**Background**
A systems integrator runs home-delivery services for shops in small towns. It needs a self-driving pavement robot that carries groceries and meals from shop to door. It adapts each robot to a town's routes and customers, and its own technicians look after the fleet. Expected volume is 50 a year.

**Goals**
- Carry 20 kg in at least 25 litres, dry, and locked until the customer is identified.
- Drive close to 6 km/h, the legal pavement limit, and never above it.
- Turn round on a pavement 1.8 m wide.
- Climb 10 degree ramps, wet or dry, and 20 mm kerb edges, fully laden.
- Run 3 hours on a charge.
- Stop when the body touches anything ahead or behind. Bystanders need a stop control, and the robot must hold itself on a ramp without power.
- Show people ahead and beside it when it is about to turn.
- With a flat battery, it must still open and be pushed away.

**Constraints**
- At most 850 mm long, 550 mm wide and 650 mm high, so that it passes bollards and people see over it.
- At most 45 kg empty, for lifting by two people.
- Outdoor use all year, in rain, sun and road salt; IP54.
- Hand loads: 200 N on the rim of the open load space, and 80 N on the free edge of its cover when open.
- Depots have 24 V lithium chargers of up to 10 A.
- Technicians must reach the electronics and change a wheel with hand tools, without stripping the body.
- Works cost below €12,000 each, with tooling spread over the first 100 robots.

# The design

**Turning without steering gear**

Laden, the robot weighs 40 + 20 = 60 kg, or 589 N. On a 10 degree ramp gravity pulls with 102 N, and rolling resistance brings that to about 114 N. I choose 176 mm tyres, so two driven wheels need 114 × 0.088 / 2 = 5.0 N m each. Three turns a second then give 5.97 km/h.

The layout hangs on turning round within 1.8 m. Steered front wheels lose first. A 176 × 48 mm wheel turned 30 degrees sweeps 130 mm of width in place of 48, which comes out of the hull on both sides, and the robot still can't turn on the spot. Four plain rubber wheels lose too. Turning about the front axle drags the rear pair sideways: 0.8 × 294 N × 0.54 m = 127 N m. Over the 408 mm track that asks 311 N of each front tyre, which carries only about 147 N.

So the front wheels drive and steer by their difference in speed, and two bought 75 mm swivel castors carry the tail. They also cost far less than a steering axle. The castors are too small to meet a kerb well, so I keep large wheels at the rear corners on light springs, with hard tyres that slip sideways. At a 20 mm edge the large wheel touches about 40 mm of travel before the castor does. The tail swings about 0.68 m from the front axle's middle, a circle of 1.37 m.

Each front wheel holds a direct-drive hub motor, rated 5.5 N m with a 15 N m peak. That leaves the space between the wheels for battery and cargo, and there is no chain to guard. A spring-applied brake of 8 N m sits beside each motor, against 4.5 N m to hold on the ramp.

**Six wheels on uneven paving**

With six wheels on a rigid frame, some would hang in the air. Each large wheel therefore hangs on a 105 mm milled arm that moves 10 degrees up, which is 18 mm, and 4 degrees down. The front springs have 9.5 N/mm and the rear ones 0.5 N/mm. Rubber buffers inside the coils cushion the end of travel, and a pin in a slot ends it. The castors share a folded 5 mm bridge that trails from the rear legs on its own two springs.

My shock case is about twice the laden weight on one wheel, 1,150 N. At the edge of the axle clamp it bends the axle with 1,150 × 45 mm = 52 N m. The bored 17 mm section, less its flat, has about 375 mm³, so it sees some 140 MPa, which stainless steel 303 bears, as it yields at 190 or more. At the leg's inner face the moment is at most 1,150 × 96 mm = 110 N m. I weld the legs to the belly pan as well as to the cross tube, so that the pan's floor takes part of it.

The lower frame is 25 mm square tube in 6061. The same tubes in steel would weigh 5.6 kg against 1.9, and I can't give most of my 5 kg margin to that. A folded, welded pan between the axles holds the battery and the power units low down. Standing them beside the bay would cost width or length; with them under it, the roof is still only at 555 mm and the stop button's top at 567.

**A dry bay in the rain**

The bay is a formed tub 324 × 374 mm at its rim and 238 mm deep. With the hollow of the lid it holds about 32 litres. The lid hinges at the left side. Hinged at the tail it would stand up by its 554 mm length, not its 448 mm width, and a gust would have the longer lever.

A piano hinge fills the side seam, so no finger fits between its knuckles and the lid's edge. A friction stay holds the lid and stops it at 100 degrees. 80 N on the open edge, 444 mm from the pin, pulls the stay with 80 × 444 / 108 = 330 N. Drawing the lid down onto its hollow seals should take about 25 N; the tapered lock bolt's gear motor gives 60.

Rain that enters the lid's front seam runs along a gutter to a trough in each front corner post, and out at the eave. A fan blows filtered air up at the computer. 3.5 l/s carries off 40 W with a rise of about 10 K, and the slight pressure helps to keep dust out.

**What 50 a year allows**

Five large skins would need five injection tools. If each cost €50,000, that is €2,500 a robot over the first hundred, a fifth of the works cost. So skirt, ledge, lid shell, lining and liner are vacuum formed over simple tools. This asks for draft, even walls and routed edges, and the skirt and ledge need 4 mm of play where they nest. ASA stands the sun outside; ABS does inside.

Side panels, face band and rear panel are flat sheet, cut by laser. The corner posts join bevels, flanges and bosses, and the front ones a trough and lamp slots too, so they are printed in nylon powder and painted. Brackets and deck are laser-cut aluminium sheet, bent where needed. Rims are turned, since 200 a year don't pay for a casting die. All four wheels share rim, shield, bearings and tyre mould.

**Power, sensing and stopping**

A 24 V, 15 Ah lithium pack suits the depots' chargers. At an estimated 90 W it lasts 24 × 15 × 0.8 / 90 = 3.2 hours. Motor cables leave through the hollow axles, loop with slack for the arms, and enter the pan by sealed plugs. Fixed cables pass beside the battery, so it lifts straight out.

A stereo camera and a slanted ground camera look through the smoked face. Radars sit behind the side panels, where the tail swings out. Two light strips on each front chamfer show to people ahead and beside. The stop button works two separate channels, and either alone cuts the drives and closes the brakes. A reserve battery feeds only the key switch, which draws the lock bolt or opens the brakes.

**Building it and getting back in**

The frame is welded round its pan, then takes springs, arms and castor bridge. Power plate and battery follow, then deck, upper frame, bulkhead with its electronics, nose, liner, lid, skirt and wheels. For service, the nose draws forward after four screws in the bulkhead, reached with the lid open, and two from below. A wheel comes off after two clamp screws and, at the front, its plug. The battery is slower: liner, hatch and strap come out first.

**Against the brief**

- Speed: met, 5.97 km/h on a 176 mm tyre. One 1 mm larger would pass 6, so the limit is set to each robot's measured tyres; overshoot downhill is to be tested. Turning: met, 1.37 m; if the tail takes all the length left up to 850 mm, 2 × (0.68 + 0.083) = 1.53 m.
- Volume: met, 32 litres. Load: drives and springs are sized for 20 kg; the deck's sag under it is to be tested.
- Size: met, 767 × 489 × 567 mm. Mass: 40 kg by estimate, to be weighed.
- Ramp: the motors manage 10 degrees with 5.0 of their rated 5.5 N m; since I guessed the rolling resistance, their heat is to be tested. Missed in the wet: the driven tyres then need a friction of up to 0.56, and with 0.48 the limit is about 8 degrees. Parked nose up on 10 degrees, with as little as 203 N on them, they need 102 / 203 = 0.50, so at 0.48 it slides: holding in the wet is missed too, and to be tested. This is the price of two driven wheels. The castors must move back until these tyres bear 114 / 0.48 = 238 N nose up. Swung forward, they stand 510 mm behind the driven axle, so it takes about 52 mm: (203 × 510 + 580 × 52) / 562 = 238. That leaves no grip to spare, so the climb is to be tested on a wet ramp. So far back, their bridge would strike the rear bumper beam as it swings up: beam, skirt and bridge have to be laid out anew.
- Kerb: missed from rest in the wet, where I expect 9 mm, and just missed in the dry, where a friction of 0.8 gives 19. 20 mm needs a square approach with a run-up, to be tested. The drive program therefore backs off from a kerb at which it has halted. Lifting the tail asks 145 N with 300 N on the driven tyres, a friction of 0.48 and so all the wet gives; what castors further back gain here has to be worked out.
- Running time: 3.2 hours at an estimated 90 W. Above 96 W it falls short of 3, so it is to be tested.
- Stop on contact: missed at the corners, and above the ledge. The bumper strips behind the skirt feel low obstacles between the wheels, but the ledge stands 17 mm further out and would meet a wall or shin before them. A 340 mm contact edge on its slope at each end therefore stands 5 mm ahead of it, in series with the strip below; that it opens within these 5 mm is to be tested. Beyond its ends a tyre or the ledge's corner still touches first, and there stopping rests on cameras and ultrasonic sensors. Contact edges must be added there too, low down beyond each wheel, within the 850 − 767 = 83 mm of length that they share with the castors. Their carriers have to be worked out, so that they clear kerbs, the wheels' travel and the skirt as it goes on. What juts out above the ledge, such as the edge of a bench, meets the face or the rear panel, which feel nothing. These need contact edges too, whose places among eyes, cameras and fittings have to be worked out.
- Stop control, locking, and opening or pushing with a flat battery: met by the circuits described, and the reserve battery's 1.1 Ah hold both brakes open at 4 A for 16 minutes; identifying the customer is left to the integrator's software. Turn lights: visibility to be tested.
- Hand loads: the rim's tubes stay below 30 MPa at 200 N downward, and bear 65 beside a weld; the liner's lip, and at 80 N the lid's bonds and the stay's welded lug, are to be tested. Missed for a push outward: with 80 N, 0.93 m up, the open lid tips with 74 N m against the empty robot's 392 × 0.204 = 80 at most, and less once the lid's weight has swung out and the springs lean, so it could fall on a child. The lid must be split lengthwise into two leaves, hinged left and right, with a gutter under their seam and both locked. Their edges then stand 0.49 + 0.22 = 0.71 m up, and 80 N tips with 57 N m; that lean and weight leave more than this of the 80 is to be tested. The second hinge takes the lock's side, so locks, stays and the gutter's way out have to be worked out. Sideways, 200 N on the rim tips the empty robot with 200 × 0.485 = 97 N m, unless its tyres slide first. A track as wide as 550 mm allows gives only 392 × 0.234 = 92, so I must ask the buyer whether the load acts that way; if so, rim height and weight must change too.
- IP54: to be tested. Road salt: not shown, as it pits the 303 of the axles and eats the zinc on axle clamps, castors and outer washers; the axles must be of 316 and the rest stainless, then go through salt spray. Charging at 24 V: open until the buyer confirms that the chargers suit LiFePO4 cells, eight of which end at 29.2 V. Service access: met, with six screws for the nose and two for a wheel.
- Cost: not costed, so the €12,000 stays open: parts, work and tooling must be priced before release. Formed skins, flat panels, bought castors and shared wheels serve it.

The bulkhead also hides part of the sky from the antennas under the brow; reception wants a trial between houses.

The model that follows has the ledge's contact edges, but not yet the castors further back, the contact edges at the corners, on the face and on the rear panel, the two-leaved lid, or the steels that road salt asks for; these must be in it before I release it.

design.py (build123d, millimetres) builds the pieces and their assembly, and ends with product, the parts list, where each made piece names the folder of its shop programs. Part 1 of 5:

FILE: design.py
"""Sidewalk delivery robot.

The face looks to -y, and +x is the robot's left. Two hub motors in the front wheels drive it, and steer it by their
difference in speed. Two swivel castors on a sprung bridge carry the tail. The rear corner wheels float on light springs and
hard tyres, so that they slip sideways in a turn, on uneven paving too. After 13 mm of bump they bear on rubber buffers, and
prop the tail at a kerb or when it leans. The roof behind the brow is the lid of the cargo bay.
"""
import math
from functools import cache

from build123d import *


SIDES = (1, -1)  # left, right
ENDS = (-1, 1)  # front, rear


def grid(du, dv, u=0, v=0):
    """The corners of a hole pattern about (u, v); two holes if one pitch is 0."""
    return sorted({(u + a * du / 2, v + b * dv / 2) for a in SIDES for b in SIDES}, reverse=True)


def circle(d, count, start=0):
    """The holes of a bolt circle."""
    return [(d / 2 * math.cos(a), d / 2 * math.sin(a)) for a in (math.radians(start + 360 * k / count) for k in range(count))]


# ---- Materials
TUBING, SHEET_ALLOY, BAR_ALLOY = "aluminium 6063-T6", "aluminium 5052-H32", "aluminium 6061-T6"
STRONG_STEEL, STAINLESS, SPRING_WIRE = "structural steel S355", "stainless steel 303", "spring steel"
PIN_STEEL = "alloy steel 42CrMo4"  # bar that is sold quenched and tempered to 30 HRC

# ---- Standard parts, by thread size
PITCH = {3: 0.5, 4: 0.7, 5: 0.8, 6: 1, 8: 1.25, 12: 1.75, 20: 1.5, 22: 1.5}
CLEAR = {3: 3.2, 4: 4.5, 5: 5.5, 6: 6.6, 8: 9}  # ISO 273
CAP_HEAD = {5: (8.5, 4), 6: (10, 5), 8: (13, 6)}  # ISO 4762: head, key
BUTTON_KEY = {3: 2, 4: 2.5, 5: 3, 6: 4}  # ISO 7380
LOCKNUT = {5: (8, 4.7, 6.2), 6: (10, 5.2, 7), 12: (18, 10.8, 14.4)}  # ISO 7040: flats, hexagon, height
THIN_NUT = {6: (10, 3.2)}  # ISO 4035: flats, height
CLINCH = {4: (5.4, 7.9), 5: (6.4, 8.7)}  # hole, body
BLIND_NUT = (8, 8.6, 11.2, 7)  # self-clinching, M5: hole, shoulder, length, thread
INSERT = {3: (4, 5), 4: (5, 8)}  # hole, length
RIVET_NUT = {5: (7, 9, 12), 8: (11, 13, 16)}  # hole, countersunk head, length
STANDOFF_D, SOCKET_M = {3: 4.2, 4: 7.1}, 20
GROMMET_HOLE, GROMMET_BORE, GROMMET_D, GROMMET_SKIN = 20, 15, 23.5, 0.8
GASKET, GASKET_GAP, GASKET_W = 3, 2, 6  # closed-cell foam, squeezed by a third
PANEL_M, PANEL_HOLE = 22, 22.3  # IEC 60947-5-1
BUSHING_THREAD, CATCH_D, CATCH_Z = 9, 21, (-12, -10.5)  # a switch's neck, and its groove for the contact blocks
OUTER_BEARING, INNER_BEARING, SHAFT_SEAL = (15, 32, 9), (20, 32, 7), (20, 35, 7)  # 6002, 6804, DIN 3760
WASHER = {5: (5.3, 10, 1), 6: (6.4, 12, 1.6), 8: (8.4, 16, 1.6), 12: (13, 24, 2.5)}  # ISO 7089
LARGE_WASHER = {4: (4.3, 12, 1), 5: (5.3, 15, 1)}  # ISO 7093, on plastics: 0.8 and 1.5 N m give 11 MPa
SHOULDER_L, SHOULDER_SCREW = 10, {6: (8, 11, 13, 5.5, 4), 8: (10, 13, 16, 7, 5)}  # ISO 7379: shoulder, thread length, head, its height, key
RIVET_D, RIVET_HOLE, RIVET_HEAD, RIVET_BULB, RIVET_SINK = 3.2, 3.3, 6.2, 4.6, 120  # ISO 15984
SUNK_HEAD = 2.24  # ISO 10642, in thread diameters
SHIM, CIRCLIP_GROOVE, CIRCLIP_SLOT, CIRCLIP_T = (16, 22, 1), 15.2, 1.1, 1  # DIN 988, DIN 471
CIRCLIP_BACK, CIRCLIP_LUG, CIRCLIP_GAP, CIRCLIP_HOLE = 2.2, 3.7, 3.3, 1.7
SMALL_SEAL, LARGE_SEAL, SEAL_WALL = (9, 7.5), (14, 10), 1.5  # hollow D profiles of sponge rubber: width, free height
SEAL_SQUEEZE, SEAL_DENT = 2, 0.4  # the shut lid flattens them by so much, with 20 N/m; so much of it is taken by the wall itself

# ---- Cabin
FACE_X, SIDE_X = 180, 226  # half widths of face and roof, and of the cabin
END_Y = 360  # face and rear panel
WAIST_Z, EAVE_Z, ROOF_Z = 240, 487, 555
FOOT_Z = WAIST_Z + GASKET_GAP  # panels and posts stand on a gasket
SIDE_Y0, SIDE_Y1, SIDE_R = -285, 290, 22  # side panel
BROW_R, TAIL_R = 85, 76
BEVEL = math.atan2(SIDE_X - FACE_X, ROOF_Z - EAVE_Z)  # lean of the roof bevel from upright
PANEL, TRIM, POST_WALL, SEAM = 3, 2, 4, 0.5  # panels, white overlays, corner posts, gap between them
POST_LIP = 2.2  # beside face, brow and rear panel a post ends so far behind their skin, in a land of 0.8 or more
LAP, BOND = 14, 0.1  # flange behind a panel, glue gap round a lens
BAND_Z, BROW_Z = 301, 466  # top of the band, foot of the brow
EYE_X, EYE_Z, EYE_D, IRIS_D, PUPIL_D, IRIS_T = 123, 356, 78, 64, 36, 1
EYE_FLANGE_D, EYE_FLANGE_T = 84, 2
STRIP_W, STRIP_L, STRIP_Z, STRIP_PITCH = 7, 202, 353, 30
BUTTON_X, BUTTON_Y, BUTTON_D, BUTTON_PROUD, BUTTON_CAP, BUTTON_NECK_D = 114, -225, 30, 12, 5, 27
BUTTON_RISE, BUTTON_HEAD, BUTTON_COLLAR, BUTTON_DEEP, BUTTON_TRAVEL = 39, 19, 11, 47, 5
BUTTON_CONTACTS = (38, 20, BUTTON_DEEP - LAP)
BUTTON_Z = ROOF_Z + BUTTON_PROUD - BUTTON_RISE
WELL_D, WELL_WALL, WELL_DRAIN, DUCT_D, DUCT_END = 34, 3, 5, 9, (-187, 524)  # cup in which the stop button is sunk, and its drain

# ---- Skirt
BELLY_Z, CREASE_Z, LEDGE_LIP = 67, 218, 6
LEDGE_OUT, LEDGE_TOP, LEDGE_R = 18, 4, 6  # how far the ledge's crease and its top stand out from the cabin; their radius
SKIRT_WALL, SKIRT_LEAN, SKIRT_R, CORNER_R, DRAFT = 3, 6, 50, 20, 3
SKIRT_TOP, SKIRT_PLAY = CREASE_Z - 1, 4  # skirt and ledge nest with their tool sides, each of which may stray by 1.9
ARCH_Z, ARCH_X, ARCH_REACH, ARCH_SIDE_R, ARCH_END_R = 200, 162, 110, 85, 45
FLOOR_X, FLOOR_Y, TONGUE_X, TONGUE_Y = 148, 336, 17, 290  # opening in the skirt's floor, and the tongues left in it
LEDGE_IN = 22  # flange under the cabin

# ---- Wheels; z runs outward from the middle of the tyre
AXLE_Y, WHEEL_X = {-1: -278, 1: 262}, 204
TYRE_D, TYRE_W, TYRE_R, TYRE_LIP = 176, 48, 21, 4
AXLE_Z = TYRE_D / 2
RIM_D, RING_D, RIM_FACE = 132, 124, 26  # tyre seat, the rim's white ring and its face
COVER_D, CAP_D, COVER_H = 108, 86, 12
COVER_WALL, COVER_SCREWS, COVER_TAP = 2.5, circle(48, 3), 6.5
RIM_BACK, RIM_FLOOR, RIM_BORE, RIM_STEP_D = -21, 22, 116, 110
RELIEF_D, RELIEF, END_FLOAT = 25, 0.8, 0.2  # room behind the outer bearing's inner ring, and ahead of it
BOSS_D, BOSS_TOP = 60, 33
SHIELD_T, SHIELD_HUB_D, SHIELD_END, SHIELD_NECK_D, SPIGOT_H, SPIGOT_IN_D = 4, 42, -36, 29, 7, 106
SHIELD_SCREWS, SHIELD_TAP = circle(RING_D, 6, 30), 10
ORING_D, ORING_CORD, ORING_GROOVE = 113, 2, 2.8  # the ring is stretched onto its groove
RIM_MOUTH_D, RIM_MOUTH_L = 117.5, 2  # leads the O-ring into the rim's bore at 20 degrees
ORING_Z = RIM_BACK + SPIGOT_H / 2
BRAKE_PINS, BRAKE_PIN, BRAKE_HOLE = circle(56, 3), (4, 10), 4.3
AXLE_D, AXLE_END, AXLE_FLAT, AXLE_SEAT_D, AXLE_SEAT_FLAT = 17, -69, 7, 24, 11
AXLE_CONE = (-43, -39)  # leads the seal's lip from the clamped end up to its track at 20 degrees
COLLAR_D, COLLAR_Z, AXLE_BORE, LEAD_HOLE = 30, (-3, 9), 10, 9.5
LEAD_Z, LEAD_SLEEVE = sum(COLLAR_Z) / 2, (8.5, LEAD_HOLE, 11)
MOTOR_CABLE_D, PHASE_D, CABLE_BUSH_L = 8, 2.3, 12  # three phases of 1.5 mm2 and nine signal cores, screened
STATOR_D, STATOR_L, STATOR_SLOTS, ROTOR_POLES, AIR_GAP = 104, 19, 27, 30, 0.6
WINDING_D, SPIDER_Z, ENCODER_D = (72, 98), (9, 13), (56, 68)
BRAKE_D, BRAKE_BACK, BRAKE_DISC_D, BRAKE_DISC_Z = 94, -20, 80, (-17.8, -14.6)
LEAD_IN, EDGE_BREAK, FIT = 0.5, 0.3, 0.04  # chamfer on seats and on milled edges, play of a slip fit
TIGHT, SLIP = 0.02, 0.012  # a bearing's turning outer ring is pressed in (N7), its standing inner ring slides (g6)

# ---- Lower frame
TUBE, TUBE_WALL, CROSS_WALL, SHEET = 25, 2, 3, 2
THICK_SHEET, THICK_R = 5, 8
DECK_Z = WAIST_Z - SKIRT_WALL  # top of the deck
FRAME_TOP = DECK_Z - SHEET
FRAME_Z, FRAME_FOOT = FRAME_TOP - TUBE / 2, FRAME_TOP - TUBE
MID_Y, WHEELBASE = sum(AXLE_Y.values()) / 2, AXLE_Y[1] - AXLE_Y[-1]
PAN_X, PAN_Z = 175, BELLY_Z + SKIRT_WALL
FRAME_SPAN = 2 * PAN_X
RAIL_X = (FRAME_SPAN + TUBE) / 2
RAIL_DECK_NUTS, CABIN_BOLTS = grid(160, 0) + grid(480, 0), grid(240, 0)
VENT_D, TIE_Z = 4, 117.5

# ---- Bumpers. Each end of the skirt gives 2 mm, presses a contact strip, and then bears on a beam: 600 N puts 50 MPa in the cheeks' welds.
BEAM_L, BEAM_FACE, BEAM_Z, CHEEK_X, CHEEK_HEEL = 300, 346, 125, 122, 10
BEAM_Y = {end: end * (BEAM_FACE - TUBE / 2) for end in ENDS}
CONTACT_STRIP = (280, 20, 10)
# The ledge would meet a wall or shin before the skirt does, so a longer strip lies on its slope at each end.
LEDGE_STRIP, LEDGE_STRIP_UP, LEDGE_STRIP_PROUD, LEDGE_LEAD_X = (340, 20, 10), 12.2, 5.4, -51  # its middle up the slope from the crease, how far it stands ahead, its lead
LEDGE_LEAN = math.atan2(LEDGE_OUT - LEDGE_TOP, WAIST_Z - CREASE_Z)  # of the slope, from upright

# ---- Suspension
ARM_L, ARM_T, ARM_X, ARM_HUB_R, ARM_TOP, ARM_RANGE = 105, 24, 149, 16, 22, (-4, 10)
ARM_WINDOW = ((34, 12), (64, 8), 18)  # centres, width
LEG_W, LEG_FOOT = 35, 73
BUSH = (16, 18, 12, 24, 1)  # bore, outside, length, flange, its thickness
PIVOT_Y = {end: AXLE_Y[end] - end * ARM_L for end in ENDS}
PAN_Y = {end: PIVOT_Y[end] - end * LEG_W / 2 for end in ENDS}
CROSS_Y = {end: PAN_Y[end] + end * TUBE / 2 for end in ENDS}
# A knock of twice the laden weight on one wheel, 1150 N, puts 110 N m on a leg. Its weld to the pan leads this into the floor;
# the cross tube alone would see 62 MPa, and bears 96 beside a weld. Spring and buffer take 700 N of it, which leaves 50 MPa in the stop pin's seat.
PIN_M, PIN_SHANK, PIN_THREAD, PIN_TOP, PIN_FLATS, PIN_FLATS_L = 12, 45, 21, 40, 13, 6
PIN_COLLAR_D, PIN_COLLAR_T = 30, 3  # the nut takes 60 N m: 25 kN, 47 MPa under the collar, which stays shut to 108 N m against the knock's 82
PIN_PLAY = 0.15  # on each side of the arm, between collar and circlip
PIN_JOURNAL = ARM_T + 2 * (BUSH[4] + PIN_PLAY)
PIN_GROOVE_Z = PIN_COLLAR_T + PIN_JOURNAL + SHIM[2]
LEG_FACE = ARM_X - PIN_JOURNAL / 2 - PIN_COLLAR_T
STOP_R, STOP_D, STOP_L, STOP_DEEP, STOP_PLAY = 32, 10, 45, 20, 0.8  # the slot clears an ISO 8752 pin, whose free end springs open
CLAMP_L, CLAMP_W, CLAMP_T, CLAMP_PITCH, CLAMP_GAP, CLAMP_TAP = 48, 20, 8, 30, 0.3, 16  # its screws take 5 N m
ARM_FOOT = CLAMP_GAP - AXLE_FLAT
SEAT_D, SEAT_T, SEAT_SPIGOT, SEAT_FLOOR, SEAT_TAP = 38, 8, 29, 9, 8.5
LOWER_SEAT, UPPER_SEAT = (27, 20), (24, 34)  # the spigot's tip: diameter, height
SPRING_Z = AXLE_Z + ARM_TOP + SEAT_T
SPRING_L = FRAME_FOOT - SEAT_T - SPRING_Z
# Of 18 mm of bump at the front, the payload takes 4.3 and the motor's rated torque 5.5 more; the rest is cushioned.
FRONT_SPRING = dict(wire=4, outer=38, active_coils=7, free_length=92)  # 9.5 N/mm, 76 N as it stands
REAR_SPRING = dict(wire=2, outer=34, active_coils=10, free_length=94)  # 0.5 N/mm, 5 N as it stands
BUFFER_D, BUFFER_BORE, BUFFER_SOCKET = 20, 8, (19.5, 8)  # rubber tube of 70 Shore A, 40 N/mm
BUFFER_GAP = {-1: 10, 1: 13}  # above the lower seat
BUFFER_TOP = FRAME_FOOT - UPPER_SEAT[1] + BUFFER_SOCKET[1]
BUFFER_L = {end: BUFFER_TOP - AXLE_Z - ARM_TOP - LOWER_SEAT[1] - BUFFER_GAP[end] for end in ENDS}

# ---- Castors
CASTOR_Y, CASTOR_D, CASTOR_W, CASTOR_TRAIL = 256, 75, 25, 24
CASTOR_X = 77
CASTOR_H, CASTOR_PLATE, CASTOR_T, CASTOR_HOLES, CASTOR_PIN = 100, 60, 2.5, 48, 8
# The bridge trails from a high pivot, so that a castor gives way back and up at a step. Empty, it rests on a rubber pad; laden, it sags 3 mm.
BRIDGE_EDGE, BRIDGE_R, BRIDGE_PIVOT_Z, BRIDGE_RANGE = 33, 8, 160, 8
BRIDGE_TOP, BRIDGE_PIVOT = CASTOR_H + THICK_SHEET, [(BRIDGE_PIVOT_Z - AXLE_Z, 0)]
BRIDGE_BUSH, BRIDGE_M, BRIDGE_PLAY = (10, 12, 7, 18, 1), 8, 1  # its screws take 10 N m
BRIDGE_X = LEG_FACE - TUBE - WASHER[BRIDGE_M][2] - BRIDGE_PLAY - BRIDGE_BUSH[4]
BRIDGE_EAR_Y, BRIDGE_EAR_Z, BRIDGE_EAR_R = (186, 218), 118, 13  # the ears' root, their knee, and their eye
REBOUND_PAD = (170, 20, 6)
CASTOR_SPRINGS, CASTOR_SPRING_Z = grid(60, 0, 0, AXLE_Y[1]), BRIDGE_TOP + SEAT_T
CASTOR_SPRING_L = FRAME_FOOT - SEAT_T - CASTOR_SPRING_Z
CASTOR_SPRING = dict(wire=4, outer=38, active_coils=9, free_length=105)  # 7.4 N/mm; at the castors both give 200 N and 11 N/mm
CASTOR_BOLTS = [p for side in SIDES for p in grid(CASTOR_HOLES, CASTOR_HOLES, side * CASTOR_X, CASTOR_Y)]

# ---- Belly pan and what lies in it
PAN_FLOOR, PAN_TOP = PAN_Z + SHEET, FRAME_TOP - GASKET_GAP
MOTOR_SOCKETS, PLUG_D, PLUG_L, BREATHER_AT = grid(308, 0, 0, 168), 25, 50, (0, 170)  # all fixed cables pass beside the battery
MOTOR_LOOP = (75, -240)  # the corner of a motor cable's slack
SOCKET_DEEP, SOCKET_FLANGE, SOCKET_SPIGOT = 9, 5, 17
BATTERY, BATTERY_Y, STRAP_W, STRAP_X, TRAY_LIP = (230, 110, 105), -81, 30, 142, 20
BATTERY_Z = PAN_FLOOR + SHEET
FOAM, CUSHION_L, CUSHION_GAP = 4, 80, 2.8
BATTERY_SOCKETS, BATTERY_PLUG, HANDLE = {"power": (-92, 38), "charge": (90, 38)}, (32, 14, 16), (90, 18, 8)
PLUG_ARM, PLUG_BARB = 1.2, 0.5
STRAP_STUDS = grid(262, 0, 0, BATTERY_Y)
PLATE, PLATE_Y = (268, 152, 6), 57
PLATE_STUDS = grid(248, 70, 0, 24)
PLATE_TOP = PAN_FLOOR + PLATE[2]
EAR, EAR_T, STUD_H = 10, 2.5, 6  # screw flanges and terminals of the boxed units
UNITS = {  # size; place and turn on the wall that carries it; distance between the screws of one flange; terminals
    "driver": ((130, 97, 31), (0, PLATE_Y, 90), 70, {"left": (-50, -30), "right": (-50, 30), "plus": (-10, -20), "minus": (-10, 20),
                                                     "bus": (10, -36), "chopper": (55, -20)}),
    "contactor 1": ((40, 40, 50), (90, 98, 0), 0, {"in": (-10, 8), "out": (10, 8), "coil": (12, -12)}),
    "contactor 2": ((40, 40, 50), (90, 18, 180), 0, {"in": (-10, 8), "out": (10, 8), "coil": (12, -12)}),
    "converter": ((60, 50, 22), (-92, 22, 0), 0, {"plus": (16, 14), "minus": (16, -6), "computer": (-16, -12), "board": (-16, 12)}),
    "fuse": ((56, 24, 22), (-92, 84, 0), 0, {"in": (-18, 0), "out": (18, 0)}),
    "branch fuse": ((40, 16, 22), (-84, 59, 0), 0, {"in": (12, 0), "out": (-12, 0)}),
    "computer": ((120, 90, 45), (-80, 385, 0), 60, {"power": (-48, -34), "rear": (-28, -34), "speaker": (-8, -34),
                                                    "router": (28, -34), "bus": (48, 34), "camera": (20, 34), "ground": (0, 34)}),
    "router": ((90, 60, 28), (96, -228, 0), 0, {"lan": (-32, 0), "gnss": (-12, -24), "lte": (4, -24)}),
    "safety relay": ((94, 23, 115), (-22, -303, 0), 0, {"button": (38, 0), "board": (24, 0)}),
    "reserve": ((76, 40, 40), (118, 310, 0), 0, {"lead": (-30, -12)})}
PLATE_UNITS, NOSE_UNITS = ("driver", "contactor 1", "contactor 2", "converter", "fuse", "branch fuse"), ("router", "safety relay")
RESISTORS = {  # cases HS25 and HS50: length and width over the feet; pitch of the two diagonal holes; length over the tags; place
    "precharge": ((27.3, 28), (18.3, 19.8), 51, (86, 58)),
    "brake": ((49.1, 29.7), (39.7, 21.4), 72.5, (-90, 116))}
RESISTOR_W, RESISTOR_H, RESISTOR_TAG = 13.6, 14.8, 3

# ---- Deck
DECK_IN = 1  # from the cabin's outline
HATCH, HATCH_R, HATCH_LAP = (272, 262), 28, 13  # the opening through which battery and power plate come out
HATCH_SCREWS = grid(140, HATCH[1] + HATCH_LAP, 0, MID_Y) + grid(HATCH[0] + HATCH_LAP, 130, 0, MID_Y)
LOOM_X = 156
DECK_GROMMETS = grid(2 * LOOM_X, 256, 0, MID_Y)
CLIP, CLIP_X, CLIPS_Y = (19, 19, 13), -190, (-50, 40, 150)
LEDGE_SCREWS = grid(2 * SIDE_X - 26, 200, 0, 40)
BUMPER_GROMMETS = {end: (-end * 51, end * 318) for end in ENDS}
STAY_W = 2 * TONGUE_X
PAN_SKIRT_SCREWS, STAY_SKIRT_SCREWS = grid(318, 230, 0, MID_Y) + grid(318, 0, 0, MID_Y), grid(16, 602)
SKIRT_SCREWS = PAN_SKIRT_SCREWS + STAY_SKIRT_SCREWS
SPEAKER_AT, SPEAKER_D, SPEAKER_H, SPEAKER_PITCH = (12, -224), 50, 20, 62
# The fan blows about 3.5 l/s of filtered air up at the computer, which carries off the nose's 40 W with a rise of 10 K.
# It leaves by the bulkhead and the vents in the tail, and keeps the cabin above the pressure outside.
FAN_AT, FAN, FAN_T, FAN_BORE, FAN_HUB, FAN_PITCH = (-72, -223), 60, 15, 57, 28, 50
INLET_FILTER, INLET_DEEP, INLET_SLOT, INLET_SLOTS = (86, 72, 8), 18, (64, 6), 10
LOUVRE, LOUVRE_PITCH, SPEAKER_SLOTS, VENT_SLOTS = (30, 4), 8, 5, 10
VENTS, FILTER = [(0, 205), (-110, 312), (100, 205)], (88, 42)  # they drain the deck too
TAIL_BOARD, TAIL_BOARD_AT, TAIL_BOARD_HOLES = (100, 50), (14, 306), grid(90, 40)
TAIL_PLUGS = {"loom": (-21, -16), "key": (8, -16), "reserve": (28, -16), "right radar": (-39, 0), "left radar": (39, 0),
              "bumper": (-33, 12), "right sonar": (-18, 12), "lamp": (8, 12), "left sonar": (28, 12)}
TAIL_LOOM = ["+12V", "GND", "TAIL", "CANH", "CANL", "BUMP_R", "KEY", "FREE"]  # the last two come from the reserve battery, through the key switch

# ---- Upper frame
BAR, RIM_Z = 20, 483
STUD_HEAD_D, STUD_HEAD_T, STUD_L, STUD_PITCH, STUD_SOCKET = 20, 1, 12, 160, 13
STUD_BUSH = (9, 12, 1.5)  # hole, flange, its thickness: a side panel grows by 0.4 at each stud in 25 K, and the rubber gives
BAR_X = SIDE_X - PANEL - STUD_HEAD_T - BAR / 2
BAR_Y = {-1: CROSS_Y[-1], 1: AXLE_Y[1]}
BAR_MID_Y, BAR_TOP_Z, BAR_SPAN = sum(BAR_Y.values()) / 2, RIM_Z - BAR / 2, 2 * BAR_X - BAR
PILLAR_L = RIM_Z - BAR - FOOT_Z
PILLAR_Z = RIM_Z - BAR - PILLAR_L / 2
BULKHEAD_NUTS, LINER_NUTS = grid(300, 0), grid(200, 0)
LUG_X, LUG_Z, LUG, FOOT_PITCH, FOOT_IN = 190, {-1: 496, 1: BAR_TOP_Z}, 12, 50, 13  # where the corner posts are screwed on
NOSE_FOOT, PEG_D = (172, -346), 5  # a driver reaches this screw between skirt and wheel; over the wheel a peg stands in the ledge

# ---- Nose
BULKHEAD_Y = BAR_Y[-1] - BAR / 2 - SHEET  # its front face
# Rain that falls through the lid's front seam runs between two seals on the bulkhead's flange, down a trough in each post, and out at the eave.
SEAL_GAP, LID_WALL = SMALL_SEAL[1] - SEAL_SQUEEZE, 2.5
BULKHEAD_IN, GUTTER, GUTTER_Z = 14, 35, ROOF_Z - TRIM - LID_WALL - SEAL_GAP
TROUGH_DEEP, TROUGH_WALL, TROUGH_TOP, TROUGH_EDGES, TROUGH_END = 13, 2, 540, (-5, 16), -164
BROW_SEAL_W, BROW_SEAL_T, WELL_ROOM = 16, 10, WELL_D + 3 * WELL_WALL
BULKHEAD_GROMMETS = grid(2 * LOOM_X, 0, 0, 285)
OUTLET_AT, OUTLET_SLOTS, OUTLET_SLOT = (75, 434), 18, (30, 5)  # high up, under the header
CARRIER_X, CARRIER_Y, CARRIER_FOOT, CARRIER_GAP, SHELF_Z = 164, -328, 32, (180, 50), 454
CARRIER_SCREWS = grid(212, 0, 0, CARRIER_Y + 20)
SHELF_GROMMETS, STOP_SOCKET_AT = [(0, BUTTON_Y)], (60, BUTTON_Y)
CAMERA, CAMERA_Z, CAMERA_PITCH, HOOD_W, HOOD_T = (124, 29, 26), 424, 95, 6, 8
GROUND_CAMERA, GROUND_Z, GROUND_PITCH, GROUND_TILT = (60, 26, 26), 384, 44, 40  # it sees the ground from 140 mm ahead of the face
RADAR, RADAR_AT = (40, 40, 12), (180, 360)  # inside the side panels, where the tail swings out
GNSS_AT, GNSS, LTE_AT, LTE = (0, -290), (60, 22), (-100, BUTTON_Y), (50, 16)
BOARD_T = 1.6
EYE_BOARD, EYE_HOLES, EYE_STANDOFF, EYE_PLUG = (80, 80), grid(68, 68), 18, (0, -22)
STRIP_BOARD, STRIP_HOLES, STRIP_DEEP = (42, 196), grid(0, 120), 12
CONTROLLER, CONTROLLER_AT, CONTROLLER_HOLES, BOARD_STANDOFF = (160, 100), (85, 365), grid(150, 90) + grid(0, 90) + grid(150, 0), 10
PLUGS = {"power": (64, -42), "bumper": (52, -42), "coils": (36, -42), "drive bus": (16, -42), "fan": (-11, -42), "lid": (-21, -42), "lock": (-35, -42),
         "tail": (-71, -22), "stop": (-72, 12), "right brake": (-72, 22), "left brake": (-72, 32), "relay": (-44, 42),
         "right eye": (-10, 42), "left eye": (12, 42), "computer bus": (28, 42), "right strip": (44, 42), "left strip": (60, 42)}

# ---- Rear panel
TAIL_UNITS = {"switch": (-90, 300), "socket": (90, 300), "lamp": (0, 395), "camera": (0, 435), "left sonar": (130, 360), "right sonar": (-130, 360),
              "key": (0, 340)}
TAIL_DEEP, TAIL_SCREWS = 32, grid(2 * FACE_X - 16, 180, 0, 360)
SWITCH_CONTACTS = (45, 45, 30)
RECESS, RECESS_DEEP, RECESS_R, RECESS_FLANGE = (100, 22), 18, 6, 8  # for the fingers, under the lid's rear edge
TAIL_COVER, TAIL_SEAL_T = [(219, 281), (178, 353.5)], 5  # its corners within a rear post; it drains through the finger recess

# ---- Lid and cargo bay
LID_Y, LID_FOOT_Y, LID_GAP = -197, -162, 3  # the seam on the roof, where it meets the eave, and its width
LINER_WALL, LID_RANGE = 2.5, 100  # open, the lid leans past centre on its stay
BAY_X, BAY_L, BAY_R, BAY_FLOOR_R, BAY_LIP_R = 162, 374, 80, 30, 4
BAY_Y0, BAY_Y1 = BAR_MID_Y - BAY_L / 2, BAR_MID_Y + BAY_L / 2
PAD, PAD_Y, PAD_Z = (240, 210, FOAM), 10, DECK_Z + GASKET_GAP + SHEET
BAY_FLOOR, BAY_RIM = PAD_Z + PAD[2] + LINER_WALL, RIM_Z + LINER_WALL
LINER_EDGE = (-207, 203.5, BAR_Y[-1] - 7, BAR_Y[1] + 8)  # right, left, front, rear
SEAL_OUT, EAVE_SEAL_Y, EAVE_SEAL_R = 11, 286, 20  # the seals' middle lines
EAVE_SEAL_X = (211, PANEL + LARGE_SEAL[0] / 2 - SIDE_X)  # left, right
LINING_Z, LINING_TOP = BAY_RIM + SEAL_GAP, ROOF_Z - TRIM - LID_WALL - LINER_WALL
LINING_X, LINING_R = 218.5, 24  # bonded to the shell along both eaves too, which closes the section
LINING_EDGE = (-LINING_X, LINING_X, LID_FOOT_Y, EAVE_SEAL_Y + 5)
# A piano hinge fills the left seam, and its pin lies in it: at any angle the shell's edge stays within 4 mm of the knuckle, so no finger gets in.
HINGE_L, HINGE_Y, LEAF_W, LEAF_T, KNUCKLE_D, KNUCKLE_L, HINGE_PIN = 420, 52, 20, 1, 4.5, 20, 2.5
HINGE_X, HINGE_Z = SIDE_X - PANEL - KNUCKLE_D / 2, LINING_Z - KNUCKLE_D / 2
LEAF_HOLES, LEAF_HOLE_AT = range(-195, 196, 65), 14  # along the pin, and off it
HINGE_RELIEF, HINGE_BAR_X = (284, 495), 196  # the shell's edge is cut back so far aft and up, to swing over the side panel
BACKING_T, BACKING_X, STRIKER_PLATE = 6, 212, (36, 90)  # tapped plates inside the lid
LID_STAY_Y, LID_STAY_PINS = 308, [(99, 494), (-160, 515)]  # on the frame, on the lid
LID_STAY_D, LID_STAY_BORE, LID_STAY_ROD, LID_STAY_EYE, LID_STAY_NECK, LID_STAY_SHOE = 12, 10, 8, 14, 22, (28, 48)
LID_STAY_EYES = [Vector(x - HINGE_X, 0, z - HINGE_Z) for x, z in LID_STAY_PINS]
LID_STAY_SHUT, LID_STAY_OPEN = ((LID_STAY_EYES[1].rotate(Axis.Y, angle) - LID_STAY_EYES[0]).length for angle in (0, LID_RANGE))
STAY_LUG_W, STAY_LUG_RIM = 40, 9
BRACKET_W, BRACKET_Y, BRACKET_R = 36, 246, 20  # its upper bend clears the round of the tail
BRACKET_SCREWS = grid(22, 0, LID_STAY_PINS[1][0], BAR_Y[1])
NOTCH_R, NOTCH_GAP = 8, 2.5
LOCK, LOCK_Y, LOCK_PITCH, BOLT, BOLT_DROP, BOLT_THROW = (50, 32, 24), 20, 30, 8, 14, 15
BOLT_TAPER = (9, 3.5)  # draws down the lid, which rests 1.5 high on its seals
LOCK_X = LOCK[2] / 2 - BAR_SPAN / 2
LOCK_SET, LOCK_PLAY = 1.5, 0.2  # the lock is set up or down in its slots, to this play under the bolt
STRIKER_Y, STRIKER_W, STRIKER_T, STRIKER_TAB = LOCK_Y + LOCK[0] / 2 + 2, 16, 3, 42  # prying with 200 N gives 190 MPa
STRIKER_SCREWS = grid(0, 16, LOCK_X, STRIKER_Y + 26)
SENSOR, SENSOR_Y, MAGNET = (28, 14, 12), -60, (10, 3)
SENSOR_X = (SENSOR[2] - BAR_SPAN) / 2
MAGNET_Y = SENSOR_Y + 11  # its pole faces the end of the reed, whose middle is a dead spot


# ======== Shapes that several pieces are cut from

UP = (Align.CENTER, Align.CENTER, Align.MIN)


def block(x0, x1, y0, y1, z0, z1, mode=Mode.ADD):
    """A box between its faces, in the part being built."""
    with Locations(((x0 + x1) / 2, (y0 + y1) / 2, (z0 + z1) / 2)):
        Box(abs(x1 - x0), abs(y1 - y0), abs(z1 - z0), mode=mode)


def rod(d, z0, z1, at=((0, 0),), on=Plane.XY, mode=Mode.ADD):
    """Round bars square to a plane, in the part being built."""
    with Locations(*[on.location * Pos(u, v, min(z0, z1)) for u, v in at]):
        Cylinder(d / 2, abs(z1 - z0), align=UP, mode=mode)


def bore(d, z0, z1, at=((0, 0),), on=Plane.XY):
    rod(d, z0, z1, at, on, Mode.SUBTRACT)


def patch(u0, u1, v0, v1, r=0, mode=Mode.ADD):
    """A rectangle between its edges, in the sketch being built."""
    with Locations(((u0 + u1) / 2, (v0 + v1) / 2)):
        if r:
            RectangleRounded(abs(u1 - u0), abs(v1 - v0), r, mode=mode)
        else:
            Rectangle(abs(u1 - u0), abs(v1 - v0), mode=mode)


def tapped(m, depth, at, on):
    """Blind threads into a face, with the tap drill running on under them."""
    bore(m, -depth, 0, at, on)
    bore(m - PITCH[m], -depth - 3 * PITCH[m], 0, at, on)


def turned(profile, mode=Mode.ADD):
    """A profile of (diameter, z) revolved about z, in the part being built."""
    with BuildSketch(Plane.XZ) as section:
        Polygon(*[(d / 2, z) for d, z in profile], align=None)
    revolve(section.sketch, Axis.Z, mode=mode)


def folded(plane, line, width, t=SHEET, r=SHEET):
    """Sheet bent at right angles along its middle line, in the part being built."""
    line = [Vector(p) for p in line]
    normals = [Vector(0, 0, 1).cross(b - a).normalized() for a, b in zip(line, line[1:])]
    mitres = [normals[0], *(a + b for a, b in zip(normals, normals[1:])), normals[-1]]
    faces = {side: [p + m * (side * t / 2) for p, m in zip(line, mitres)] for side in SIDES}
    with BuildSketch(plane) as section:
        Polygon(*faces[-1], *reversed(faces[1]), align=None)
        for k, (a, b) in enumerate(zip(normals, normals[1:]), 1):
            for side in SIDES:
                fillet(section.vertices().sort_by_distance(faces[side][k])[0], r if a.cross(b).Z * side > 0 else r + t)
    extrude(section.sketch, amount=width / 2, both=True)


def level(z, way=1):
    """A level face that looks up or down; its x is the robot's."""
    return Plane((0, 0, z), x_dir=(1, 0, 0), z_dir=(0, 0, way))


def wall(y):
    """An upright face that looks forward; points on it are (x, z)."""
    return Plane.XZ.offset(-y)


def arched(x, y0, y1, top, front_r, rear_r, foot=WAIST_Z - 10):
    """An outline across x with two round top corners."""
    with BuildSketch(Plane.YZ.offset(x)) as outline:
        patch(y0, y1, foot, top)
        fillet(outline.vertices().group_by(Axis.X)[0].sort_by(Axis.Y)[-1], front_r)
        fillet(outline.vertices().group_by(Axis.X)[-1].sort_by(Axis.Y)[-1], rear_r)
    return outline.sketch


def roof_line(x, inset):
    return arched(x, inset - END_Y, END_Y - inset, ROOF_Z - inset, BROW_R - inset, TAIL_R - inset)


def side_line(x, inset, foot=WAIST_Z - 10):
    return arched(x, SIDE_Y0 + inset, SIDE_Y1 - inset, EAVE_Z - inset, SIDE_R - inset, SIDE_R - inset, foot)


@cache
def cabin(bevel=0, roof=0, side=0):
    """The cabin as a solid, with its bevels, its roof and ends, and its sides set in by so much."""
    shift = bevel / math.cos(BEVEL)
    roof_x, side_x = FACE_X - shift + roof * math.tan(BEVEL), SIDE_X - side
    side_in = (shift - side) / math.tan(BEVEL)
    with BuildPart() as solid:
        loft([side_line(-side_x, side_in), roof_line(-roof_x, roof), roof_line(roof_x, roof), side_line(side_x, side_in)], ruled=True)
    return solid.part


def plan(z, out, r):
    """The cabin's eight-sided plan at a height, set out by so much, with round corners."""
    half = [(FACE_X, -END_Y), (SIDE_X, SIDE_Y0), (SIDE_X, SIDE_Y1), (FACE_X, END_Y)]
    with BuildSketch(Plane.XY.offset(z)) as outline:
        Polygon(*half, *[(-x, y) for x, y in reversed(half)], align=None)
        offset(amount=out, kind=Kind.INTERSECTION)
        fillet(outline.vertices(), r)
    return outline.sketch


def corner_plane(side, end):
    """The middle of an upright chamfer at floor level: y up, z outward. end is -1 at the front."""
    a, b = Vector(side * FACE_X, end * END_Y), Vector(side * SIDE_X, SIDE_Y1 if end > 0 else SIDE_Y0)
    out = Vector(side * abs(b.Y - a.Y), end * abs(b.X - a.X)).normalized()
    return Plane((a + b) / 2, x_dir=Vector(0, 0, 1).cross(out), z_dir=out)


def lid_plan(gap):
    """All that lies behind the lid's front seam, at eave height."""
    run = (LID_FOOT_Y - LID_Y) / (SIDE_X - FACE_X)
    inward = gap * math.tan(math.atan(run) / 2)
    half = [(FACE_X - inward, LID_Y + gap), (SIDE_X + LAP, LID_FOOT_Y + gap + run * (LAP + inward)), (SIDE_X + LAP, END_Y + LAP)]
    with BuildSketch(Plane.XY.offset(EAVE_Z + gap)) as outline:
        Polygon(*half, *[(-x, y) for x, y in reversed(half)], align=None)
    return outline.sketch


def bevel_x(z, inset):
    """Where the left roof bevel lies at a height, set in by so much."""
    return SIDE_X - (z - EAVE_Z) * math.tan(BEVEL) - inset / math.cos(BEVEL)


def trough_plan(inset):
    """A strip along the lid's left slanted seam, which turns square to the side at its foot."""
    run = (LID_FOOT_Y - LID_Y) / (SIDE_X - FACE_X)
    edges = ((LID_Y + TROUGH_EDGES[0] + inset, BULKHEAD_Y - TROUGH_WALL + inset), (LID_Y + TROUGH_EDGES[1] - inset, TROUGH_END - inset))
    front, back = ([(FACE_X - LAP, top), (FACE_X, top), (FACE_X + (foot - top) / run, foot), (SIDE_X + LAP, foot)] for top, foot in edges)
    with BuildSketch() as strip:
        Polygon(*front, *reversed(back), align=None)
    return strip.sketch


def trough():
    """Catches the rain under the lid's left slanted seam, and ends in a sill just over the side panel."""
    sill, foot = EAVE_Z + SEAM, RIM_Z + SEAM
    slope = lambda inset, *heights: [(bevel_x(z, inset), z) for z in heights]
    with BuildPart() as body:
        with BuildSketch(Plane.XZ):
            Polygon(*slope(TROUGH_DEEP, TROUGH_TOP, foot), (SIDE_X - PANEL, foot), (SIDE_X - PANEL, sill), *slope(POST_WALL - 1, sill, TROUGH_TOP), align=None)
        extrude(amount=END_Y)
        extrude(trough_plan(0), amount=ROOF_Z, mode=Mode.INTERSECT)
        for deep, outline in ((TROUGH_DEEP - TROUGH_WALL, trough_plan(TROUGH_WALL)), (POST_WALL + SEAM, lid_plan(0))):
            with BuildPart(mode=Mode.SUBTRACT):  # the channel, and room for the lid
                with BuildSketch(Plane.XZ):
                    Polygon(*slope(deep, ROOF_Z, sill), *slope(0, sill, ROOF_Z), align=None)
                extrude(amount=END_Y)
                extrude(outline, amount=ROOF_Z, mode=Mode.INTERSECT)
        block(bevel_x(sill, POST_WALL + SEAM), SIDE_X, TROUGH_END - TROUGH_WALL, 0, sill, ROOF_Z, Mode.SUBTRACT)  # the sill is flat beyond the rear wall
    return body.part


def duct_plane():
    """Where the button well's drain opens in the left trough's floor; z runs up the drain."""
    mouth = Vector(bevel_x(DUCT_END[1], TROUGH_DEEP - TROUGH_WALL), *DUCT_END)
    return Plane(mouth, z_dir=Vector(BUTTON_X, BUTTON_Y, BUTTON_Z + WELL_DRAIN / 2) - mouth)


@cache
def skirt_form(inset, top=SKIRT_TOP):
    """The skirt as a solid tub: walls that lean in, and roll under into the floor."""
    out, lean = LEDGE_OUT - SKIRT_WALL - SKIRT_PLAY - inset, math.tan(math.radians(SKIRT_LEAN))
    floor = BELLY_Z + inset
    high, low = out - (CREASE_Z - top) * lean, out - (CREASE_Z - floor) * lean
    with BuildPart() as tub:
        loft([plan(floor, low, CORNER_R - SKIRT_WALL - inset), plan(top, high, CORNER_R - SKIRT_WALL - inset)], ruled=True)
        for plane, half in ((Plane.XZ, SIDE_X), (Plane.YZ, END_Y)):
            with BuildSketch(plane) as section:
                Polygon((half + low, floor), (half + high, top), (-half - high, top), (-half - low, floor), align=None)
                fillet(section.vertices().group_by(Axis.Y)[0], SKIRT_R - inset)
            extrude(amount=2 * END_Y, both=True, mode=Mode.INTERSECT)
    return tub.part


@cache
def ledge_form(inset, foot=CREASE_Z - LEDGE_LIP):
    """The ledge as a solid: a lip round the skirt, a slope, and a flat top."""
    slope = math.atan2(LEDGE_OUT - LEDGE_TOP, WAIST_Z - CREASE_Z)
    crease = CREASE_Z - inset * math.tan(slope / 2)
    with BuildPart() as solid:
        loft([plan(foot, LEDGE_OUT - inset + (crease - foot) * math.tan(math.radians(DRAFT)), CORNER_R - inset),
              plan(crease, LEDGE_OUT - inset, CORNER_R - inset),
              plan(WAIST_Z - inset, LEDGE_TOP - inset * math.tan(math.pi / 4 - slope / 2), CORNER_R / 2 - inset)], ruled=True)
        fillet(solid.edges().filter_by(lambda e: e.bounding_box().size.Z < 0.1 and e.center().Z > foot + 1), LEDGE_R - inset)
    return solid.part


@cache
def lid_form(inset, wider=0):
    """The cabin under the white roof panel, with soft shoulders."""
    with BuildPart() as solid:
        add(cabin(inset, TRIM + inset, inset - wider))
        fillet(solid.edges().filter_by(lambda e: abs(abs(e.center().X) - FACE_X) < PANEL and e.center().Z > WAIST_Z), POST_WALL - inset)
    return solid.part


def bay_line(z, out):
    with BuildSketch(Plane.XY.offset(z)) as outline:
        patch(-BAY_X - out, BAY_X + out, BAY_Y0 - out, BAY_Y1 + out, BAY_R + out)
    return outline.sketch


@cache
def bay_form(rim, floor, grown):
    """A drafted plug on a plate: the bay's room from its rim to its floor or ceiling, grown by a wall."""
    way, margin = math.copysign(1, floor - rim), SIDE_X - BAY_X + LAP
    face = rim + way * grown
    with BuildPart() as plug:
        extrude(bay_line(face, grown), amount=floor - rim, taper=DRAFT)
        fillet(plug.edges().group_by(Axis.Z)[0 if way < 0 else -1], BAY_FLOOR_R + grown)
        block(-BAY_X - margin, BAY_X + margin, BAY_Y0 - margin, BAY_Y1 + margin, face, rim - way * BAR)
        lip = plug.edges().filter_by_position(Axis.Z, face - 0.1, face + 0.1).sort_by(SortBy.LENGTH)[:-4]
        fillet(lip, BAY_LIP_R + LINER_WALL - grown)
    return plug.part


def liner_notches(short=0):
    """Room in the liner's flange for the striker and the troughs, left short by so much."""
    with BuildSketch() as notches:
        patch(-2 * SIDE_X, LOCK_X + STRIKER_W / 2 + NOTCH_GAP - short, STRIKER_Y - NOTCH_R, STRIKER_Y + STRIKER_TAB + NOTCH_R, NOTCH_R)
        for side in SIDES:
            patch(2 * side * SIDE_X, side * (FACE_X + short), -END_Y, TROUGH_END + NOTCH_GAP, NOTCH_R)
    return notches.sketch


def hatch_line(out):
    with BuildSketch() as outline:
        with Locations((0, MID_Y)):
            RectangleRounded(HATCH[0] + 2 * out, HATCH[1] + 2 * out, HATCH_R + out)
    return outline.sketch


def louvres(spots, count, slot=LOUVRE):
    with BuildSketch() as slots:
        with Locations(*spots), GridLocations(LOUVRE_PITCH, 0, count, 1):
            SlotOverall(*slot, rotation=90)
    return slots.sketch


def recess_line(out):
    with BuildSketch() as outline:
        patch(-RECESS[0] / 2 - out, RECESS[0] / 2 + out, EAVE_Z - RECESS[1] - out, EAVE_Z)
        fillet(outline.vertices().group_by(Axis.Y)[0], RECESS_R + out)
    return outline.sketch


@cache
def border():
    """The dark bevel round the left side, with rebates in which the panels lie."""
    with BuildPart() as ring:
        add(cabin())
        add(cabin(POST_WALL, 2 * PANEL, 2 * PANEL), mode=Mode.SUBTRACT)
        block(FACE_X - LAP, SIDE_X + 1, -END_Y - 1, END_Y + 1, FOOT_Z, ROOF_Z + 1, Mode.INTERSECT)
        extrude(roof_line(0, -1) - roof_line(0, PANEL), amount=FACE_X + SEAM, dir=(1, 0, 0), mode=Mode.SUBTRACT)
        extrude(roof_line(0, -1) - roof_line(0, POST_LIP), amount=SIDE_X, dir=(1, 0, 0), mode=Mode.SUBTRACT)  # the land on the rebate's lip
        extrude(side_line(SIDE_X - PANEL, -2 * SEAM), amount=2 * PANEL, mode=Mode.SUBTRACT)  # with room for the panel to grow
        extrude(side_line(FACE_X, LAP), amount=SIDE_X, mode=Mode.SUBTRACT)
    return ring.part


def post_feet(side, end):
    """Where a corner post stands on the ledge: the inner foot, then the outer one."""
    feet = sorted((tuple(corner_plane(side, end).from_local_coords((u, 0, -FOOT_IN)))[:2] for u, _ in grid(FOOT_PITCH, 0)), key=lambda p: abs(p[0]))
    return feet if end > 0 else [(side * NOSE_FOOT[0], NOSE_FOOT[1]), feet[1]]


def foot_screws(side, end):
    return post_feet(side, end)[:2 if end > 0 else 1]


def unit_place(name):
    """Where a boxed unit stands: on the power plate, on the bulkhead or on the deck."""
    u, v, turn = UNITS[name][1]
    base = wall(BULKHEAD_Y) if name == "computer" else level(PLATE_TOP if name in PLATE_UNITS else DECK_Z)
    return base.location * Pos(u, v) * Rot(0, 0, turn)


def unit_screws(*names):
    """The screws of boxed units, on the wall that carries them."""
    spots = []
    for size, (u, v, turn), pitch, _ in (UNITS[name] for name in names):
        spots += grid(pitch, size[0] + EAR, u, v) if turn == 90 else grid(size[0] + EAR, pitch, u, v)
    return spots


CORNERS = [(side, end) for end in ENDS for side in SIDES]
FOOT_SCREWS = [p for corner in CORNERS for p in foot_screws(*corner)]
FOOT_PEGS = [post_feet(side, -1)[1] for side in SIDES]
RESISTOR_SCREWS = [p for _, pitch, _, at in RESISTORS.values() for p in grid(*pitch, *at)[::3]]
SPEAKER_SCREWS, FAN_SCREWS = grid(0, SPEAKER_PITCH, *SPEAKER_AT), grid(FAN_PITCH, FAN_PITCH, *FAN_AT)
INLET_SCREWS = grid(INLET_FILTER[0] + 2 * TRIM + LUG, 0, *FAN_AT)
DECK_NUTS = LEDGE_SCREWS + SPEAKER_SCREWS + FAN_SCREWS + unit_screws(*NOSE_UNITS, "reserve")
DECK_SCREWS = [(side * RAIL_X, MID_Y + u) for side in SIDES for u, _ in RAIL_DECK_NUTS]
SILL_BOLTS = [(x, BAR_Y[end]) for end in ENDS for x, _ in CABIN_BOLTS]
LINER_SCREWS = [(x, BAR_Y[end]) for end in ENDS for x, _ in LINER_NUTS]
BULKHEAD_SCREWS = [(x, z) for z in (DECK_Z + BAR / 2, BAR_TOP_Z) for x, _ in BULKHEAD_NUTS]
CONTROLLER_POSTS = [(CONTROLLER_AT[0] + u, CONTROLLER_AT[1] + v) for u, v in CONTROLLER_HOLES]
TAIL_BOARD_POSTS = [(TAIL_BOARD_AT[0] + u, TAIL_BOARD_AT[1] + v) for u, v in TAIL_BOARD_HOLES]
EYES = grid(2 * EYE_X, 0, 0, EYE_Z)
EYE_POSTS = [(x + u, z + v) for x, z in EYES for u, v in EYE_HOLES]
EYE_GROMMETS = [(x + EYE_PLUG[0], z + EYE_PLUG[1]) for x, z in EYES]
CAMERA_SCREWS = grid(CAMERA_PITCH, 0, 0, CAMERA_Z) + grid(GROUND_PITCH, 0, 0, GROUND_Z)
LID_SCREWS = [(HINGE_X - LEAF_HOLE_AT, HINGE_Y + y) for y in LEAF_HOLES]
HINGE_RIVETS = [(HINGE_Y + y, HINGE_Z - LEAF_HOLE_AT) for y in LEAF_HOLES]
WELL_SCREWS = grid(BAR, 0, BUTTON_X, BUTTON_Z + LUG / 2)


# ======== Skin

def side_arches():
    with BuildSketch() as arches:
        for end in ENDS:
            patch(AXLE_Y[end] - end * ARCH_REACH, 2 * end * END_Y, -ARCH_Z, ARCH_Z, ARCH_SIDE_R)
    return arches.sketch


def end_arches():
    """The wheel arches wrap round into the end walls."""
    with BuildSketch() as arches:
        for side in SIDES:
            patch(side * ARCH_X, 2 * side * SIDE_X, 0, ARCH_Z, ARCH_END_R)
    return arches.sketch

def floor_opening():
    with BuildSketch() as opening:
        patch(-FLOOR_X, FLOOR_X, -TONGUE_Y, TONGUE_Y)
        for side, end in CORNERS:
            patch(side * TONGUE_X, side * SIDE_X, AXLE_Y[end] - end * ARCH_REACH, end * FLOOR_Y)
        fillet([opening.vertices().sort_by_distance(root)[0] for root in grid(2 * TONGUE_X, 2 * FLOOR_Y)], LAP / 2)
    return opening.sketch


def make_skirt():
    with BuildPart() as skirt:
        add(skirt_form(0))
        add(skirt_form(SKIRT_WALL, CREASE_Z), mode=Mode.SUBTRACT)
        for way in SIDES:
            extrude(Plane.YZ.offset(way * (ARCH_X + ARCH_END_R)) * side_arches(), amount=way * SIDE_X, mode=Mode.SUBTRACT)
            extrude(Plane.XZ.offset(way * TONGUE_Y) * end_arches(), amount=way * END_Y, mode=Mode.SUBTRACT)
        extrude(floor_opening(), amount=ARCH_Z - ARCH_SIDE_R, mode=Mode.SUBTRACT)
        bore(CLEAR[6], 0, PAN_Z, SKIRT_SCREWS)  # a size up, for growth in the sun
    return skirt.part


def make_ledge():
    with BuildPart() as ledge:
        add(ledge_form(0))
        add(ledge_form(SKIRT_WALL, CREASE_Z - 2 * LEDGE_LIP), mode=Mode.SUBTRACT)
        extrude(plan(CREASE_Z, -LEDGE_IN, CORNER_R), amount=ROOF_Z, mode=Mode.SUBTRACT)
        bore(CLEAR[5], CREASE_Z, WAIST_Z, LEDGE_SCREWS + FOOT_SCREWS + FOOT_PEGS)
        for face in LEDGE_SLOPES:
            bore(CLEAR[4], -2 * SKIRT_WALL, SKIRT_WALL, [(LEDGE_LEAD_X, 0)], face)  # for the contact strip's lead
    return ledge.part


def post_fixings(end):
    """Two feet and a lug with holes for inserts, in the left corner post being built."""
    face = BULKHEAD_Y if end < 0 else BAR_Y[1] + BAR / 2
    with BuildPart(mode=Mode.PRIVATE) as pads:
        block(LUG_X - LUG / 2, SIDE_X - PANEL - 1, face, face + end * LUG, LUG_Z[end] - LUG / 2, LUG_Z[end] + LUG / 2)
        for foot in post_feet(1, end):
            out = (0, -1, 0) if foot == NOSE_FOOT else corner_plane(1, end).z_dir
            with BuildSketch(Plane((*foot, FOOT_Z), x_dir=out, z_dir=(0, 0, 1))):
                patch(-LUG / 2, LAP, -LUG / 2, LUG / 2)
            extrude(amount=LUG - 1)
        add(cabin(1, PANEL + 1, 1), mode=Mode.INTERSECT)
    add(pads.part)
    rod(LUG - 1, WAIST_Z, FOOT_Z, post_feet(1, end))
    hole, length = INSERT[4]
    bore(hole, WAIST_Z, WAIST_Z + length + 1, foot_screws(1, end))
    bore(hole, 0, -end * (length + 2), [(LUG_X, LUG_Z[end])], wall(face))


@cache
def front_post():
    chamfer_face = corner_plane(1, -1)
    bosses = [(u, STRIP_Z + v) for u, v in STRIP_HOLES]
    with BuildPart() as post:
        add(border())
        extrude(lid_plan(0), amount=ROOF_Z, mode=Mode.SUBTRACT)
        block(0, 2 * SIDE_X, BULKHEAD_Y - 1, 2 * END_Y, 0, EAVE_Z + SEAM, Mode.SUBTRACT)
        block(0, FACE_X + SEAM, LID_Y - BROW_SEAL_W - 1, 0, EAVE_Z, ROOF_Z, Mode.SUBTRACT)  # the brow seal runs through
        block(FACE_X, 2 * SIDE_X, BULKHEAD_Y + 2 * LID_GAP, 0, EAVE_Z, EAVE_Z + LID_GAP, Mode.SUBTRACT)  # scupper
        post_fixings(-1)
        rod(PEG_D, WAIST_Z - GASKET_GAP, WAIST_Z, FOOT_PEGS[:1])
        add(trough())
        with BuildSketch(chamfer_face):
            with Locations(*grid(STRIP_PITCH, 0, 0, STRIP_Z)):
                SlotOverall(STRIP_L, STRIP_W, rotation=90)
        extrude(amount=-2 * POST_WALL, mode=Mode.SUBTRACT)
        rod(10, -STRIP_DEEP, -1, bosses, chamfer_face)  # for the strip board
        bore(INSERT[3][0], -STRIP_DEEP, -POST_WALL, bosses, chamfer_face)
    return post.part


def make_left_front_post():
    with BuildPart() as post:
        add(front_post())
        bore(DUCT_D + SEAM, -DUCT_D / 2, LAP, on=duct_plane())
    return post.part


@cache
def make_left_rear_post():
    bosses = [(x, z) for x, z in TAIL_SCREWS if x > 0]
    with BuildPart() as post:
        add(border())
        block(0, 2 * SIDE_X, BAR_Y[1] + BAR / 2 + SEAM, 2 * END_Y, 0, EAVE_Z - SEAM, Mode.INTERSECT)
        post_fixings(1)
        with BuildSketch(level(RIM_Z - SHEET)):  # a shelf under the tail cover
            add(plan(0, -POST_WALL, PANEL) - plan(0, -POST_WALL - LAP, PANEL))
            patch(FACE_X - LAP, SIDE_X, BAR_Y[1] + BAR / 2 + SEAM, END_Y, mode=Mode.INTERSECT)
        extrude(amount=-PANEL)
        block(0, 2 * SIDE_X, 0, TAIL_COVER[0][1] - SHEET, RIM_Z, EAVE_Z, Mode.SUBTRACT)  # a blunt tip, and room for the eave seal
        rod(LUG - 1, 0, LUG, bosses, wall(END_Y - PANEL))  # for the rear panel
        bore(INSERT[4][0], 0, INSERT[4][1] + 2, bosses, wall(END_Y - PANEL))
    return post.part


def mirrored(part, plane=Plane.YZ):
    with BuildPart() as other:
        mirror(part, plane)
    return other.part


def make_right_front_post():
    return mirrored(front_post())


def make_right_rear_post():
    return mirrored(make_left_rear_post())


def make_side_panel():
    with BuildPart() as panel:
        extrude(side_line(0, 0, FOOT_Z), amount=PANEL / 2, both=True)
    return panel.part


def make_brow():
    front, top = PANEL / 2 - END_Y, ROOF_Z - PANEL / 2
    with BuildPart() as brow:
        folded(Plane.YZ, [(front, BROW_Z), (front, top), (LID_Y, top)], 2 * FACE_X, PANEL, BROW_R - PANEL)
        bore(WELL_D, EAVE_Z, ROOF_Z, [(BUTTON_X, BUTTON_Y)])
    return brow.part


def make_face_window():
    with BuildPart() as window:
        block(-FACE_X, FACE_X, FOOT_Z, BROW_Z - 2 * SEAM, -PANEL, 0)
        bore(EYE_D, -PANEL, 0, EYES)
    return window.part


def make_seam_strip():
    """Bonded behind the seam between window and brow, which it shuts."""
    with BuildPart() as strip:
        with BuildSketch():
            patch(LAP + 1 - FACE_X, FACE_X - LAP - 1, ROOF_Z - BROW_R - LAP, ROOF_Z - BROW_R, 1)
        extrude(amount=TRIM)
    return strip.part


def make_waist_seal():
    with BuildPart() as seal:
        extrude(plan(0, 0, 2 * GASKET_W) - plan(0, -GASKET_W, GASKET_W), amount=GASKET)
    return seal.part
